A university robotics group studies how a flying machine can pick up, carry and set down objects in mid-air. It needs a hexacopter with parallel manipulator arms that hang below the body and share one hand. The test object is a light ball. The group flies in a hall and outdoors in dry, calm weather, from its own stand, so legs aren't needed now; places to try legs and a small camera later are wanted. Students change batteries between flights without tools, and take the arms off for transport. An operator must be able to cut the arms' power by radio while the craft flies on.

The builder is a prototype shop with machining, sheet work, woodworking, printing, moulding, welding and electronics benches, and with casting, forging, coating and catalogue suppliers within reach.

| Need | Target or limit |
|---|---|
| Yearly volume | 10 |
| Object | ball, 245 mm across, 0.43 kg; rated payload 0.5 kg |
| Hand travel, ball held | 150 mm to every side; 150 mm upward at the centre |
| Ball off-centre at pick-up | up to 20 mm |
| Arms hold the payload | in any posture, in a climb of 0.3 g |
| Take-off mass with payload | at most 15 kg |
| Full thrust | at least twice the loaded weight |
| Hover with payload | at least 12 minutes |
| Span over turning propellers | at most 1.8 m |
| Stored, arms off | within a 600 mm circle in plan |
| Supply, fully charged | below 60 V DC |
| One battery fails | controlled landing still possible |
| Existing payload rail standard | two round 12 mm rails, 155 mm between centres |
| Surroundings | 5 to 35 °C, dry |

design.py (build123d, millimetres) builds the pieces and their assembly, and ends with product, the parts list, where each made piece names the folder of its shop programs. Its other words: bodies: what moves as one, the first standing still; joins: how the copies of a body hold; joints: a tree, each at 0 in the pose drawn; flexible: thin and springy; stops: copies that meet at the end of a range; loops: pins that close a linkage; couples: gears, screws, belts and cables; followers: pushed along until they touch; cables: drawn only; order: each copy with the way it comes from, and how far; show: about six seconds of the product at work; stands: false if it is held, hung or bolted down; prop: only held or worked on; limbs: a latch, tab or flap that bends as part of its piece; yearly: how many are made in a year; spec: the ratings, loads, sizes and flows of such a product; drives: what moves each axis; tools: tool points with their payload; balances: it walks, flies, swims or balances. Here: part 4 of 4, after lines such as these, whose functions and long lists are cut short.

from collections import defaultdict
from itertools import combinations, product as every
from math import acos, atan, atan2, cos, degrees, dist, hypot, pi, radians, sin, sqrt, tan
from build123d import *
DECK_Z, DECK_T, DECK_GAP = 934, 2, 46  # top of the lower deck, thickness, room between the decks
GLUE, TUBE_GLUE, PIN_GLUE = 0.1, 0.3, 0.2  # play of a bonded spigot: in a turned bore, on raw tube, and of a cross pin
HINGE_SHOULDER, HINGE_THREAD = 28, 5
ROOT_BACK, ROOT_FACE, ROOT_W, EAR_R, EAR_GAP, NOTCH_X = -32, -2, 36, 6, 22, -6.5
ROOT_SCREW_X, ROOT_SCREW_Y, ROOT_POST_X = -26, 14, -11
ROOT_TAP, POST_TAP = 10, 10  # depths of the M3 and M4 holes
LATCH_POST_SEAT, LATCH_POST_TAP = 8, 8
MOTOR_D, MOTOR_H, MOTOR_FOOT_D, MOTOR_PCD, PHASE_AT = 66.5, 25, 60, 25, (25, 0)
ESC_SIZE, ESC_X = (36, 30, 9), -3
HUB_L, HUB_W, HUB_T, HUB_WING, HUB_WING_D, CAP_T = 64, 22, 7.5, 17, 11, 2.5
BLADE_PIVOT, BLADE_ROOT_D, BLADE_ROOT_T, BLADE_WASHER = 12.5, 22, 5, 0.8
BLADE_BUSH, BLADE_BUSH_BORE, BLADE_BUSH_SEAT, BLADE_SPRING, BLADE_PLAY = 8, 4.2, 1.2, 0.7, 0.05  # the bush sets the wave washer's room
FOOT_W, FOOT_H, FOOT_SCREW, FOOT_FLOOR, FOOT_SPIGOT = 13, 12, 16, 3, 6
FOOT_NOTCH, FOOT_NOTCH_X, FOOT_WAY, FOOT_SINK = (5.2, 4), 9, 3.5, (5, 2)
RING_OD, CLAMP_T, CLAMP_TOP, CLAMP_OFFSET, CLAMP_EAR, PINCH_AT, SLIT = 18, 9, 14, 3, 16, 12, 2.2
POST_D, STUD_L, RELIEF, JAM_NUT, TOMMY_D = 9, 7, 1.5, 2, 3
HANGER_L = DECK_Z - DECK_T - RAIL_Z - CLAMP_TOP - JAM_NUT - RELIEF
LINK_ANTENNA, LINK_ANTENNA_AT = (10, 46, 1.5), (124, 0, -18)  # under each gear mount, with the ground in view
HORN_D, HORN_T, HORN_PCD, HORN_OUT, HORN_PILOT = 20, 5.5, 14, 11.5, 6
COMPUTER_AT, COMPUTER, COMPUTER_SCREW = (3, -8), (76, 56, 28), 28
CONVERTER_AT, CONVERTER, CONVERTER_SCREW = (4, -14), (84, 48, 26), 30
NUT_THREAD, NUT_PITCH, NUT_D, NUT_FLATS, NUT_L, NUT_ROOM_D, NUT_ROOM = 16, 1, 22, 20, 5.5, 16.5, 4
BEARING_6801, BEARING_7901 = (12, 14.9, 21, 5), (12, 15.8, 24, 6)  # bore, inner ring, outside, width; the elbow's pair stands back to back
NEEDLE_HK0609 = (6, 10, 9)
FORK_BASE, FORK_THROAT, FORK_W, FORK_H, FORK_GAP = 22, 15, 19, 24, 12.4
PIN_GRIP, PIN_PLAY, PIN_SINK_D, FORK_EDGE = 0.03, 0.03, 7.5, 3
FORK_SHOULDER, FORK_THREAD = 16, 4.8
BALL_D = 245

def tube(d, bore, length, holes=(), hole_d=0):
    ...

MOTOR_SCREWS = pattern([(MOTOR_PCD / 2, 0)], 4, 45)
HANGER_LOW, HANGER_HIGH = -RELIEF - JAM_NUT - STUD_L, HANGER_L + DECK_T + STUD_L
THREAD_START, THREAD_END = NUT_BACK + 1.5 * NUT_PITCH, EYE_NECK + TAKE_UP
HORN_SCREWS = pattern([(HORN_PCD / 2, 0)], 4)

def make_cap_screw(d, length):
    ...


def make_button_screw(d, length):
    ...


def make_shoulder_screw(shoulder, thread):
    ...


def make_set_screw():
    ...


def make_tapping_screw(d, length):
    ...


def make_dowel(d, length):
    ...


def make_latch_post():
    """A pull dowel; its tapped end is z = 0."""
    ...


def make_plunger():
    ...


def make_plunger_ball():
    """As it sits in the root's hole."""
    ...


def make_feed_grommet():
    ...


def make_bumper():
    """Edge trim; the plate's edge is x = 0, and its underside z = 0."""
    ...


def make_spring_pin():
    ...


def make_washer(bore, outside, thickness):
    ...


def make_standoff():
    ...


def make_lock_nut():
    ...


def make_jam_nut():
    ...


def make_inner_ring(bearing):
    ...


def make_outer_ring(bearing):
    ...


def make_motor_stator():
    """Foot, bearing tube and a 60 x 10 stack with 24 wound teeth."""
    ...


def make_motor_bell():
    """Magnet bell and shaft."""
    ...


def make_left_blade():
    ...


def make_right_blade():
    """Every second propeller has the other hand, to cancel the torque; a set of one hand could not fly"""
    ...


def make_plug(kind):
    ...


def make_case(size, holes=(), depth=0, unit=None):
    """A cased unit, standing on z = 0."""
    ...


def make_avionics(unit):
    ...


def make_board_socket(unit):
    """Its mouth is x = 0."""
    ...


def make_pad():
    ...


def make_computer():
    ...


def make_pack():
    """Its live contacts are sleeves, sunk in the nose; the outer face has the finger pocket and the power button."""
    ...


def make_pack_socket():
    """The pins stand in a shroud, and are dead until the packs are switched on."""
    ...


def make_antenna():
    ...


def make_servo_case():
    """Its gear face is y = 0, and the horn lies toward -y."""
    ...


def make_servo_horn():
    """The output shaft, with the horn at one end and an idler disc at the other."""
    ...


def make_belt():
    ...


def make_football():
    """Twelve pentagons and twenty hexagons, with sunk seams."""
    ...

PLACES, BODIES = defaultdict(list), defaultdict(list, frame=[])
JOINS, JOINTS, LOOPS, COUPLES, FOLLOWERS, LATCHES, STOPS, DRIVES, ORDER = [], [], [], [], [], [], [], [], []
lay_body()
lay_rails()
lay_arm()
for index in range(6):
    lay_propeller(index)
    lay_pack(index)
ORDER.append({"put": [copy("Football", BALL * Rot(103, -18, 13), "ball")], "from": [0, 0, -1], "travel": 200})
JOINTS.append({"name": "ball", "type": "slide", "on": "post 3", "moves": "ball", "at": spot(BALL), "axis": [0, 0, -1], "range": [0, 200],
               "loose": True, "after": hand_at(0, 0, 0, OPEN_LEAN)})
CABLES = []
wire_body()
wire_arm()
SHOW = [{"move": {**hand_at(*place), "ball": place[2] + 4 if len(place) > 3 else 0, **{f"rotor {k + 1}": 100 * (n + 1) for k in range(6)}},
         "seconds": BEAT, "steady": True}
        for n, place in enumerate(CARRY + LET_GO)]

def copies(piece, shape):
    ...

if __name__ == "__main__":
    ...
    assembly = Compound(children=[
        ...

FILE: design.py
        *copies("Motor stator", make_motor_stator()),  # Motor stator
        *copies("Motor bell", make_motor_bell()),  # Motor bell
        *copies("Left blade", make_left_blade()),  # Left blade
        *copies("Right blade", make_right_blade()),  # Right blade
        *copies("Speed controller", make_case(ESC_SIZE, unit="Speed controller")),  # Speed controller
        *copies("Pack", make_pack()),  # Pack
        *copies("Pack socket", make_pack_socket()),  # Pack socket
        *copies("Flight controller", make_avionics("Flight controller")),  # Flight controller
        *copies("Radio link", make_avionics("Radio link")),  # Radio link
        *copies("Power module", make_avionics("Power module")),  # Power module
        *copies("Signal plug", make_plug("Signal plug")),  # Signal plug
        *copies("Power plug", make_plug("Power plug")),  # Power plug
        *copies("Feed plug", make_plug("Feed plug")),  # Feed plug
        *copies("Phase plug", make_plug("Phase plug")),  # Phase plug
        *copies("Limb plug", make_plug("Limb plug")),  # Limb plug
        *copies("Computer plug", make_plug("Computer plug")),  # Computer plug
        *copies("Coax plug", make_plug("Coax plug")),  # Coax plug
        *copies("Limb socket", make_board_socket("Limb socket")),  # Limb socket
        *copies("Computer socket", make_board_socket("Computer socket")),  # Computer socket
        *copies("Damping pad", make_pad()),  # Damping pad
        *copies("Antenna", make_antenna()),  # Antenna
        *copies("Link antenna", make_case(LINK_ANTENNA)),  # Link antenna
        *copies("Converter", make_case(CONVERTER, [(s * CONVERTER_SCREW, 0) for s in (-1, 1)], 8, "Converter")),  # Converter
        *copies("Computer", make_computer()),  # Computer
        *copies("Servo case", make_servo_case()),  # Servo case
        *copies("Servo horn", make_servo_horn()),  # Servo horn
        *copies("Shoulder servo case", make_servo_case()),  # Shoulder servo case
        *copies("Shoulder servo horn", make_servo_horn()),  # Shoulder servo horn
        *copies("Belt", make_belt()),  # Belt
        *copies("Needle bearing", make_washer(NEEDLE_HK0609[0] + PIN_PLAY, *NEEDLE_HK0609[1:])),  # Needle bearing
        *copies("Elbow bearing outer", make_outer_ring(BEARING_7901)),  # Elbow bearing outer
        *copies("Elbow bearing inner", make_inner_ring(BEARING_7901)),  # Elbow bearing inner
        *copies("Crossbar bearing outer", make_outer_ring(BEARING_6801)),  # Crossbar bearing outer
        *copies("Crossbar bearing inner", make_inner_ring(BEARING_6801)),  # Crossbar bearing inner
        *copies("Football", make_football()),  # Football
        *copies("Latch post", make_latch_post()),  # Latch post
        *copies("Plunger", make_plunger()),  # Plunger
        *copies("Plunger ball", make_plunger_ball()),  # Plunger ball
        *copies("Bumper", make_bumper()),  # Bumper
        *copies("Feed grommet", make_feed_grommet()),  # Feed grommet
        *copies("Spring pin", make_spring_pin()),  # Spring pin
        *copies("Lead sleeve", tube(FOOT_WAY + GLUE, 2, DECK_T + FOOT_FLOOR)),  # Lead sleeve
        *copies("Jam nut", make_jam_nut()),  # Jam nut
        *copies("Standoff", make_standoff()),  # Standoff
        *copies("Lock nut", make_lock_nut()),  # Lock nut
        *copies("Wave washer", make_washer(6.4, 10.5, 0.5)),  # Wave washer
        *copies("Blade spring", make_washer(8.4, 15, 0.5)),  # Blade spring
        *copies("Nylon washer", make_washer(BLADE_BUSH + 0.2, 20, BLADE_WASHER)),  # Nylon washer
        *copies("Washer M3", make_washer(3.2, 7, 0.5)),  # Washer M3
        *copies("Board screw M3x16", make_button_screw(3, 16)),  # Board screw M3x16
        *copies("Button screw M3x6", make_button_screw(3, 6)),  # Button screw M3x6
        *copies("Button screw M3x8", make_button_screw(3, 8)),  # Button screw M3x8
        *copies("Button screw M4x10", make_button_screw(4, 10)),  # Button screw M4x10
        *copies("Button screw M4x12", make_button_screw(4, 12)),  # Button screw M4x12
        *copies("Button screw M4x16", make_button_screw(4, 16)),  # Button screw M4x16
        *copies("Button screw M4x6", make_button_screw(4, 6)),  # Button screw M4x6
        *copies("Cap screw M2.5x20", make_cap_screw(2.5, 20)),  # Cap screw M2.5x20
        *copies("Cap screw M3x10", make_cap_screw(3, 10)),  # Cap screw M3x10
        *copies("Cap screw M3x12", make_cap_screw(3, 12)),  # Cap screw M3x12
        *copies("Cap screw M3x8", make_cap_screw(3, 8)),  # Cap screw M3x8
        *copies("Cap screw M4x20", make_cap_screw(4, 20)),  # Cap screw M4x20
        *copies("Dowel 2.5x14", make_dowel(2.5, 14)),  # Dowel 2.5x14
        *copies("Dowel 2.5x16", make_dowel(2.5, 16)),  # Dowel 2.5x16
        *copies("Dowel 3x10", make_dowel(3, 10)),  # Dowel 3x10
        *copies("Dowel 3x24", make_dowel(3, 24)),  # Dowel 3x24
        *copies("Dowel 3x30", make_dowel(3, 30)),  # Dowel 3x30
        *copies("Fork screw", make_shoulder_screw(FORK_SHOULDER, FORK_THREAD)),  # Fork screw
        *copies("Hinge screw", make_shoulder_screw(HINGE_SHOULDER, HINGE_THREAD)),  # Hinge screw
        *copies("Set screw M4x5", make_set_screw()),  # Set screw M4x5
        *copies("Pivot screw M4x16", make_button_screw(4, 16)),  # Pivot screw M4x16
        *copies("Tapping screw 2.2x32", make_tapping_screw(2.2, 32)),  # Tapping screw 2.2x32
        *copies("Tapping screw 3x10", make_tapping_screw(3, 10)),  # Tapping screw 3x10
        *copies("Tapping screw 3x8", make_tapping_screw(3, 8)),  # Tapping screw 3x8
    ])


def male(d, pitch, start, end):
    return {"male": True, "d": d, "pitch": pitch, "from": start, "to": end}


def female(d, pitch, start, end):
    return {**male(d, pitch, start, end), "male": False}


LAMINATE = "phenolic laminate"
PALE, PALE_METAL, CARBON, GREY_CARBON = "#c9c3c0 plastic", "#c6c2c0 anodised aluminium", "#2e2d2b plastic", "#8b8b89 plastic"
ROTOR_MOTOR = "brushless outer-rotor motor 6010, 130 rpm/V, 44.4 V 21 A"
ELBOW_UNIT = "brushless bus servo 12 V 4.4 A, 8 N m, 42 rpm, steel gears, 12-bit encoder, RS-485"
SHOULDER_UNIT = "brushless bus servo 12 V 4.4 A, 12 N m (8 N m continuous), 14 rpm, steel gears, 12-bit encoder, RS-485"
HORN_THREADS = [female(2.5, 0.45, (x, -HORN_OUT, z), (x, HORN_T - HORN_OUT, z)) for x, z in HORN_SCREWS]
ELBOW_BEARING = "angular-contact ball bearing 7901, 12 x 24 x 6, 25 degrees, sealed, for pairing"
BALL_PLUNGER = "ball plunger 4 x 14, plain body, 12 N"

product = {
    "name": "Hexacopter with a parallel manipulator",
    "yearly": 10,
    "pieces": {
        "Lower deck": {"folder": "lower_deck", "material": LAMINATE, "finish": "#4a4a46 plastic"},
        "Upper deck": {"folder": "upper_deck", "material": LAMINATE, "finish": "#62625c plastic"},
        "Boom root": {"folder": "boom_root", "material": "aluminium 6061-T6", "finish": PALE_METAL,
                      "threads": [female(4, 0.7, (ROOT_POST_X, 0, -EAR_R), (ROOT_POST_X, 0, POST_TAP - EAR_R)),
                                  female(4, 0.7, (0, ROOT_W / 2 - HINGE_THREAD, 0), (0, ROOT_W / 2, 0))]},
        "Cable grommet": {"folder": "cable_grommet", "material": "rubber EPDM", "finish": "black rubber"},
        "Boom socket": {"folder": "boom_socket", "material": "aluminium 6061-T6", "finish": PALE_METAL},
        "Latch knob": {"folder": "latch_knob", "material": "aluminium 6061-T6", "finish": PALE_METAL},
        "Boom": {"folder": "boom", "material": LAMINATE, "finish": GREY_CARBON},
        "Motor mount": {"folder": "motor_mount", "material": "PA12", "finish": "#7d1c1c paint"},
        "Motor seat": {"folder": "motor_seat", "material": "aluminium 6061-T6", "finish": "aluminium"},
        "Mount lid": {"folder": "mount_lid", "material": "aluminium 5052-H32", "finish": "#7d1c1c anodised aluminium"},
        "Propeller hub": {"folder": "propeller_hub", "material": "aluminium 7075-T6", "finish": "#3a3a3a anodised aluminium"},
        "Blade bush": {"folder": "blade_bush", "material": "stainless steel 303", "finish": "stainless steel"},
        "Propeller cap": {"folder": "propeller_cap", "material": "aluminium 5052-H32", "finish": "aluminium"},
        "Battery bay": {"folder": "battery_bay", "material": "PA12", "finish": "#454442 plastic"},
        "Socket post": {"folder": "socket_post", "material": "PA12", "finish": "#454442 plastic"},
        "Power board": {"folder": "power_board", "material": "FR4", "finish": "green"},
        "Cover": {"folder": "cover", "material": "PA12", "finish": "#c4c3ba paint"},
        "Mast foot": {"folder": "mast_foot", "material": "aluminium 6061-T6", "finish": PALE_METAL},
        "Mast sleeve": {"folder": "mast_sleeve", "material": "aluminium 6061-T6", "finish": PALE_METAL},
        "Mast": {"folder": "mast", "material": "aluminium 7075-T6", "finish": PALE_METAL},
        "Payload rail": {"folder": "payload_rail", "material": LAMINATE, "finish": "#6f6c6c plastic"},
        "Gear rail": {"folder": "gear_rail", "material": LAMINATE, "finish": "#6f6c6c plastic"},
        "Rail cap": {"folder": "rail_cap", "material": "ABS", "finish": "#4c4a48 plastic"},
        "Rail clamp": {"folder": "rail_clamp", "material": "aluminium 6061-T6", "finish": PALE_METAL,
                       "threads": [female(4, 0.7, (-CLAMP_OFFSET, CLAMP_TOP, 0), (-CLAMP_OFFSET, 6, 0))]},
        "Saddle": {"folder": "saddle", "material": "aluminium 6061-T6", "finish": PALE_METAL},
        "Cross beam": {"folder": "cross_beam", "material": "aluminium 6061-T6", "finish": PALE_METAL},
        "Hanger post": {"folder": "hanger_post", "material": "aluminium 7075-T6", "finish": PALE_METAL,
                        "threads": [male(4, 0.7, (0, 0, -RELIEF), (0, 0, HANGER_LOW)), male(4, 0.7, (0, 0, HANGER_L + RELIEF), (0, 0, HANGER_HIGH))]},
        "Gear spacer": {"folder": "gear_spacer", "material": "aluminium 6061-T6", "finish": PALE_METAL},
        "Gear mount": {"folder": "gear_mount", "material": "PA12", "finish": "#716c6c plastic"},
        "Base plate": {"folder": "base_plate", "material": LAMINATE, "finish": "#dededc plastic"},
        "Top plate": {"folder": "top_plate", "material": "PC", "finish": "clear"},
        "Arm bracket": {"folder": "arm_bracket", "material": "PA12", "finish": PALE},
        "Elbow bracket": {"folder": "elbow_bracket", "material": "PA12", "finish": PALE},
        "Servo cheek": {"folder": "servo_cheek", "material": "aluminium 5052-H32", "finish": PALE_METAL},
        "Camera fork": {"folder": "camera_fork", "material": "PA12", "finish": PALE},
        "Bus box": {"folder": "bus_box", "material": "PA12", "finish": PALE},
        "Bus board": {"folder": "bus_board", "material": "FR4", "finish": "green"},
        "Root eye": {"folder": "root_eye", "material": "aluminium 6061-T6", "finish": "#74757d anodised aluminium"},
        "Pulley axle": {"folder": "pulley_axle", "material": "case-hardening steel 16MnCr5", "finish": "steel"},
        "Elbow eye": {"folder": "elbow_eye", "material": "aluminium 6061-T6", "finish": "#74757d anodised aluminium",
                      "threads": [male(NUT_THREAD, NUT_PITCH, (THREAD_START, 0, 0), (THREAD_END, 0, 0))]},
        "Tension nut": {"folder": "tension_nut", "material": "aluminium 7075-T6", "finish": "#74757d anodised aluminium",
                        "threads": [female(NUT_THREAD, NUT_PITCH, (0, 0, 0), (0, 0, NUT_L))]},
        "Elbow spacer": {"folder": "elbow_spacer", "material": "aluminium 6061-T6", "finish": "aluminium"},
        "Bearing spacer": {"folder": "bearing_spacer", "material": "aluminium 6061-T6", "finish": "aluminium"},
        "Arm collar": {"folder": "arm_collar", "material": "aluminium 6061-T6", "finish": "#9a8d78 anodised aluminium"},
        "Elbow collar": {"folder": "elbow_collar", "material": "aluminium 6061-T6", "finish": "#9a8d78 anodised aluminium"},
        "Arm tube": {"folder": "arm_tube", "material": LAMINATE, "finish": CARBON},
        "Drive pulley": {"folder": "drive_pulley", "material": "aluminium 6061-T6", "finish": PALE_METAL},
        "Elbow pulley": {"folder": "elbow_pulley", "material": "aluminium 6061-T6", "finish": "#6b6967 anodised aluminium"},
        "Drive flange": {"folder": "pulley_flange", "material": "aluminium 5052-H32", "finish": PALE_METAL},
        "Elbow flange": {"folder": "pulley_flange", "material": "aluminium 5052-H32", "finish": "#6b6967 anodised aluminium"},
        "Wrist spacer": {"folder": "wrist_spacer", "material": "aluminium 6061-T6", "finish": PALE_METAL},
        "Crossbar": {"folder": "crossbar", "material": "aluminium 7075-T6", "finish": PALE_METAL},
        "Fork": {"folder": "fork", "material": "aluminium 6061-T6", "finish": PALE_METAL,
                 "threads": [female(4, 0.7, (0, 0, FORK_H / 2 - FORK_THREAD), (0, 0, FORK_H / 2))]},
        "Rod eye": {"folder": "rod_eye", "material": "aluminium 6061-T6", "finish": PALE_METAL},
        "Rod bush": {"folder": "rod_bush", "material": "phosphor bronze", "finish": "bronze"},
        "Rod collar": {"folder": "rod_collar", "material": "aluminium 6061-T6", "finish": "#1c55a8 anodised aluminium"},
        "Rod tube": {"folder": "rod_tube", "material": LAMINATE, "finish": CARBON},
        "Wrist post": {"folder": "wrist_post", "material": "PA12", "finish": PALE},
        "Ring pin": {"folder": "ring_pin", "material": "stainless steel 303", "finish": "stainless steel"},
        "Ring end": {"folder": "ring_end", "material": "aluminium 7075-T6", "finish": PALE_METAL},
        "Ring bush": {"folder": "ring_bush", "material": "phosphor bronze", "finish": "bronze"},
        "Ring collar": {"folder": "ring_collar", "material": "aluminium 6061-T6", "finish": "#62a868 anodised aluminium"},
        "Ring tube": {"folder": "ring_tube", "material": LAMINATE, "finish": CARBON},
        "Finger stud": {"folder": "finger_stud", "material": "aluminium 7075-T6", "finish": "#7a1214 anodised aluminium"},
        "Finger tube": {"folder": "finger_tube", "material": LAMINATE, "finish": CARBON},
        "Fingertip": {"folder": "fingertip", "material": "rubber NR", "finish": "#9c9470 rubber"},
        "Motor stator": {"bought": ROTOR_MOTOR, "finish": "copper", "grams": 140, "threads": [female(3, 0.5, (x, y, 0), (x, y, 7.5)) for x, y in MOTOR_SCREWS]},
        "Motor bell": {"bought": ROTOR_MOTOR, "finish": "#4b4b4a anodised aluminium", "grams": 90,
                       "threads": [female(3, 0.5, (x, 0, MOTOR_H), (x, 0, MOTOR_H - 4.5)) for x in (-HUB_WING, HUB_WING)]},
        "Left blade": {"bought": "folding propeller blade 20 x 7 inch, anticlockwise", "material": "PA6-GF30", "finish": "#b9b8a8 plastic", "grams": 19},
        "Right blade": {"bought": "folding propeller blade 20 x 7 inch, clockwise", "material": "PA6-GF30", "finish": "#b9b8a8 plastic", "grams": 19},
        "Speed controller": {"bought": "brushless speed controller 52 V 40 A", "finish": "black plastic", "grams": 30},
        "Pack": {"bought": "smart lithium-ion battery pack 6S 22.2 V 4.5 Ah 60 A (90 A for 10 s) for two in series, cased, with protection board, "
                           "thermistor, power button, soft-start switch and isolated data line", "finish": "#232322 plastic", "grams": 520},
        "Pack socket": {"bought": "floating blind-mate battery connector, 2 poles 90 A and 4 signal poles", "finish": "black plastic", "grams": 8},
        "Flight controller": {"bought": "flight controller with three inertial units, 9 V 8 W", "finish": "#55565a anodised aluminium", "grams": 66},
        "Radio link": {"bought": "radio link 2.4 GHz with two antenna sockets, 9 V 7 W", "finish": "black plastic", "grams": 70},
        "Power module": {"bought": "power module 52 V to 9 V 3 A", "finish": "#55565a anodised aluminium", "grams": 45},
        "Signal plug": {"bought": "keyed crimp plug, 4 poles, 1 A", "material": "PA6", "finish": "white plastic", "grams": 0.2},
        "Power plug": {"bought": "keyed crimp plug, 4 poles, 10 A", "material": "PA6", "finish": "black plastic", "grams": 0.8},
        "Feed plug": {"bought": "keyed plug XT30, 2 poles, 15 A, 30 A peak", "material": "PA6", "finish": "yellow plastic", "grams": 1},
        "Phase plug": {"bought": "keyed plug MR30, 3 poles, 15 A, 30 A peak", "material": "PA6", "finish": "yellow plastic", "grams": 1.5},
        "Limb plug": {"bought": "keyed crimp plug JST VHR-4N, 4 poles, 10 A", "material": "PA6", "finish": "white plastic", "grams": 1.5},
        "Computer plug": {"bought": "keyed crimp plug JST XHP-5, 5 poles, 3 A", "material": "PA6", "finish": "white plastic", "grams": 0.5},
        "Coax plug": {"bought": "coaxial plug MMCX", "material": "brass C360", "finish": "brass", "grams": 0.5},
        "Limb socket": {"bought": "side-entry header JST S4P-VH, 4 poles, 10 A", "material": "PA6", "finish": "white plastic", "grams": 1.5},
        "Computer socket": {"bought": "side-entry header JST S5B-XH-A, 5 poles, 3 A", "material": "PA6", "finish": "white plastic", "grams": 0.6},
        "Damping pad": {"bought": "self-adhesive damping foam pad", "material": "foam", "finish": "black foam", "grams": 2},
        "Antenna": {"bought": "GNSS antenna with compass, 5 V 0.5 W", "finish": "#d6d4c8 plastic", "grams": 40},
        "Link antenna": {"bought": "self-adhesive dipole antenna 2.4 GHz", "finish": "black plastic", "grams": 2},
        "Converter": {"bought": "DC-DC converter 48 V to 12 V 30 A", "finish": "#4d4643 anodised aluminium", "grams": 230,
                      "threads": [female(3, 0.5, (x, 0, 0), (x, 0, 8)) for x in (-CONVERTER_SCREW, CONVERTER_SCREW)]},
        "Computer": {"bought": "cased single-board computer 12 V 10 W", "finish": "#b4b6c0 anodised aluminium", "grams": 120,
                     "threads": [female(3, 0.5, (x, 0, 0), (x, 0, 8)) for x in (-COMPUTER_SCREW, COMPUTER_SCREW)]},
        "Servo case": {"bought": ELBOW_UNIT, "finish": "#22a012 anodised aluminium", "grams": 85},
        "Servo horn": {"bought": ELBOW_UNIT, "finish": PALE_METAL, "grams": 15, "threads": HORN_THREADS},
        "Shoulder servo case": {"bought": SHOULDER_UNIT, "finish": "#22a012 anodised aluminium", "grams": 95},
        "Shoulder servo horn": {"bought": SHOULDER_UNIT, "finish": PALE_METAL, "grams": 15, "threads": HORN_THREADS},
        "Belt": {"bought": "timing belt 12 AT3 x 861, polyurethane with steel cords", "material": "TPU", "finish": "#e8e8e4 plastic", "grams": 23, "flexible": True},
        "Needle bearing": {"bought": "drawn-cup needle bearing HK0609, 6 x 10 x 9", "material": "bearing steel 100Cr6", "finish": "steel", "grams": 2.5},
        "Elbow bearing outer": {"bought": ELBOW_BEARING, "material": "bearing steel 100Cr6", "finish": "steel", "grams": 7},
        "Elbow bearing inner": {"bought": ELBOW_BEARING, "material": "bearing steel 100Cr6", "finish": "steel", "grams": 4},
        "Crossbar bearing outer": {"bought": "BEARING 6801"},
        "Crossbar bearing inner": {"bought": "BEARING 6801"},
        "Football": {"bought": "football", "material": "PVC", "finish": "#e4dfdd plastic", "grams": 430, "prop": True},
        "Latch post": {"bought": "pull dowel 6 x 22, tapped M4", "finish": "stainless steel", "grams": 4,
                       "threads": [female(4, 0.7, (0, 0, 0), (0, 0, -LATCH_POST_TAP))]},
        "Plunger": {"bought": BALL_PLUNGER, "finish": "stainless steel", "grams": 0.8},
        "Plunger ball": {"bought": BALL_PLUNGER, "finish": "stainless steel", "grams": 0.1},
        "Bumper": {"bought": "rubber edge trim for 2 mm plate, 14 long", "material": "rubber EPDM", "finish": "#d8d8d4 rubber", "grams": 0.4},
        "Feed grommet": {"bought": "rubber grommet 12 for a hole of 18", "material": "rubber CR", "finish": "black rubber", "grams": 1},
        "Spring pin": {"bought": "coiled spring pin 3 x 16", "material": "stainless spring steel 301", "finish": "stainless steel", "grams": 0.5},
        "Lead sleeve": {"bought": "rubber cable sleeve 2 x 3.6 x 5", "material": "rubber CR", "finish": "black rubber", "grams": 0.1},
        "Jam nut": {"bought": "ISO4035 M4"},
        "Standoff": {"bought": "nylon spacer 3.2 x 6", "material": "PA6", "finish": "white plastic", "grams": 0.2},
        "Lock nut": {"bought": "ISO10511 M3"},
        "Wave washer": {"bought": "wave spring washer 6.4 x 10.5, 25 N at 0.6", "material": "stainless spring steel 301", "finish": "stainless steel", "grams": 0.1},
        "Blade spring": {"bought": "DIN137 M8"},
        "Nylon washer": {"bought": "nylon thrust washer 8.2 x 20 x 0.8", "material": "PA6", "finish": "#3a3a3a plastic", "grams": 0.3},
        "Washer M3": {"bought": "ISO7089 M3"},
        "Board screw M3x16": {"bought": "ISO7380 M3x16"},
        "Button screw M3x6": {"bought": "ISO7380 M3x6"},

        "Button screw M3x8": {"bought": "ISO7380 M3x8"},
        "Button screw M4x10": {"bought": "ISO7380 M4x10"},
        "Button screw M4x12": {"bought": "ISO7380 M4x12"},
        "Button screw M4x16": {"bought": "ISO7380 M4x16"},
        "Button screw M4x6": {"bought": "ISO7380 M4x6"},
        "Cap screw M2.5x20": {"bought": "ISO4762 M2.5x20"},
        "Cap screw M3x10": {"bought": "ISO4762 M3x10"},
        "Cap screw M3x12": {"bought": "ISO4762 M3x12"},
        "Cap screw M3x8": {"bought": "ISO4762 M3x8"},
        "Cap screw M4x20": {"bought": "ISO4762 M4x20"},
        "Dowel 2.5x14": {"bought": "ISO2338 2.5x14"},
        "Dowel 2.5x16": {"bought": "ISO2338 2.5x16"},
        "Dowel 3x10": {"bought": "ISO2338 3x10"},
        "Dowel 3x24": {"bought": "ISO2338 3x24"},
        "Dowel 3x30": {"bought": "ISO2338 3x30"},
        "Fork screw": {"bought": "low-head shoulder screw 5 x 16, M4", "material": "alloy steel 42CrMo4", "finish": "zinc steel", "grams": 3.8,
                       "threads": [male(4, 0.7, (0, 0, -FORK_SHOULDER), (0, 0, -FORK_SHOULDER - FORK_THREAD))]},
        "Hinge screw": {"bought": "low-head shoulder screw 5 x 28, M4", "material": "alloy steel 42CrMo4", "finish": "zinc steel", "grams": 5.7,
                        "threads": [male(4, 0.7, (0, 0, -HINGE_SHOULDER), (0, 0, -HINGE_SHOULDER - HINGE_THREAD))]},
        "Set screw M4x5": {"bought": "ISO4026 M4x5"},
        "Pivot screw M4x16": {"bought": "ISO7380 M4x16"},
        "Tapping screw 2.2x32": {"bought": "TAPPING 2.2x32"},
        "Tapping screw 3x10": {"bought": "TAPPING 3x10"},
        "Tapping screw 3x8": {"bought": "TAPPING 3x8"},
    },
    "bodies": dict(BODIES),
    "joins": JOINS,
    "joints": JOINTS,
    "stops": STOPS,
    "loops": LOOPS,
    "couples": COUPLES,
    "followers": FOLLOWERS,
    "limbs": LATCHES,
    "drives": DRIVES,
    "tools": [{"on": "Wrist post-3", "at": [0, 0, BALL_D / 2], "payload_kg": 0.5}],  # all three posts share the payload
    "balances": True,
    "stands": False,  # it has no landing legs: it hangs on its rotors, or by its booms in a stand
    "cables": CABLES,
    "order": ORDER,
    "show": SHOW,
    "spec": {"grams": 12000, "volts": 44.4},
}
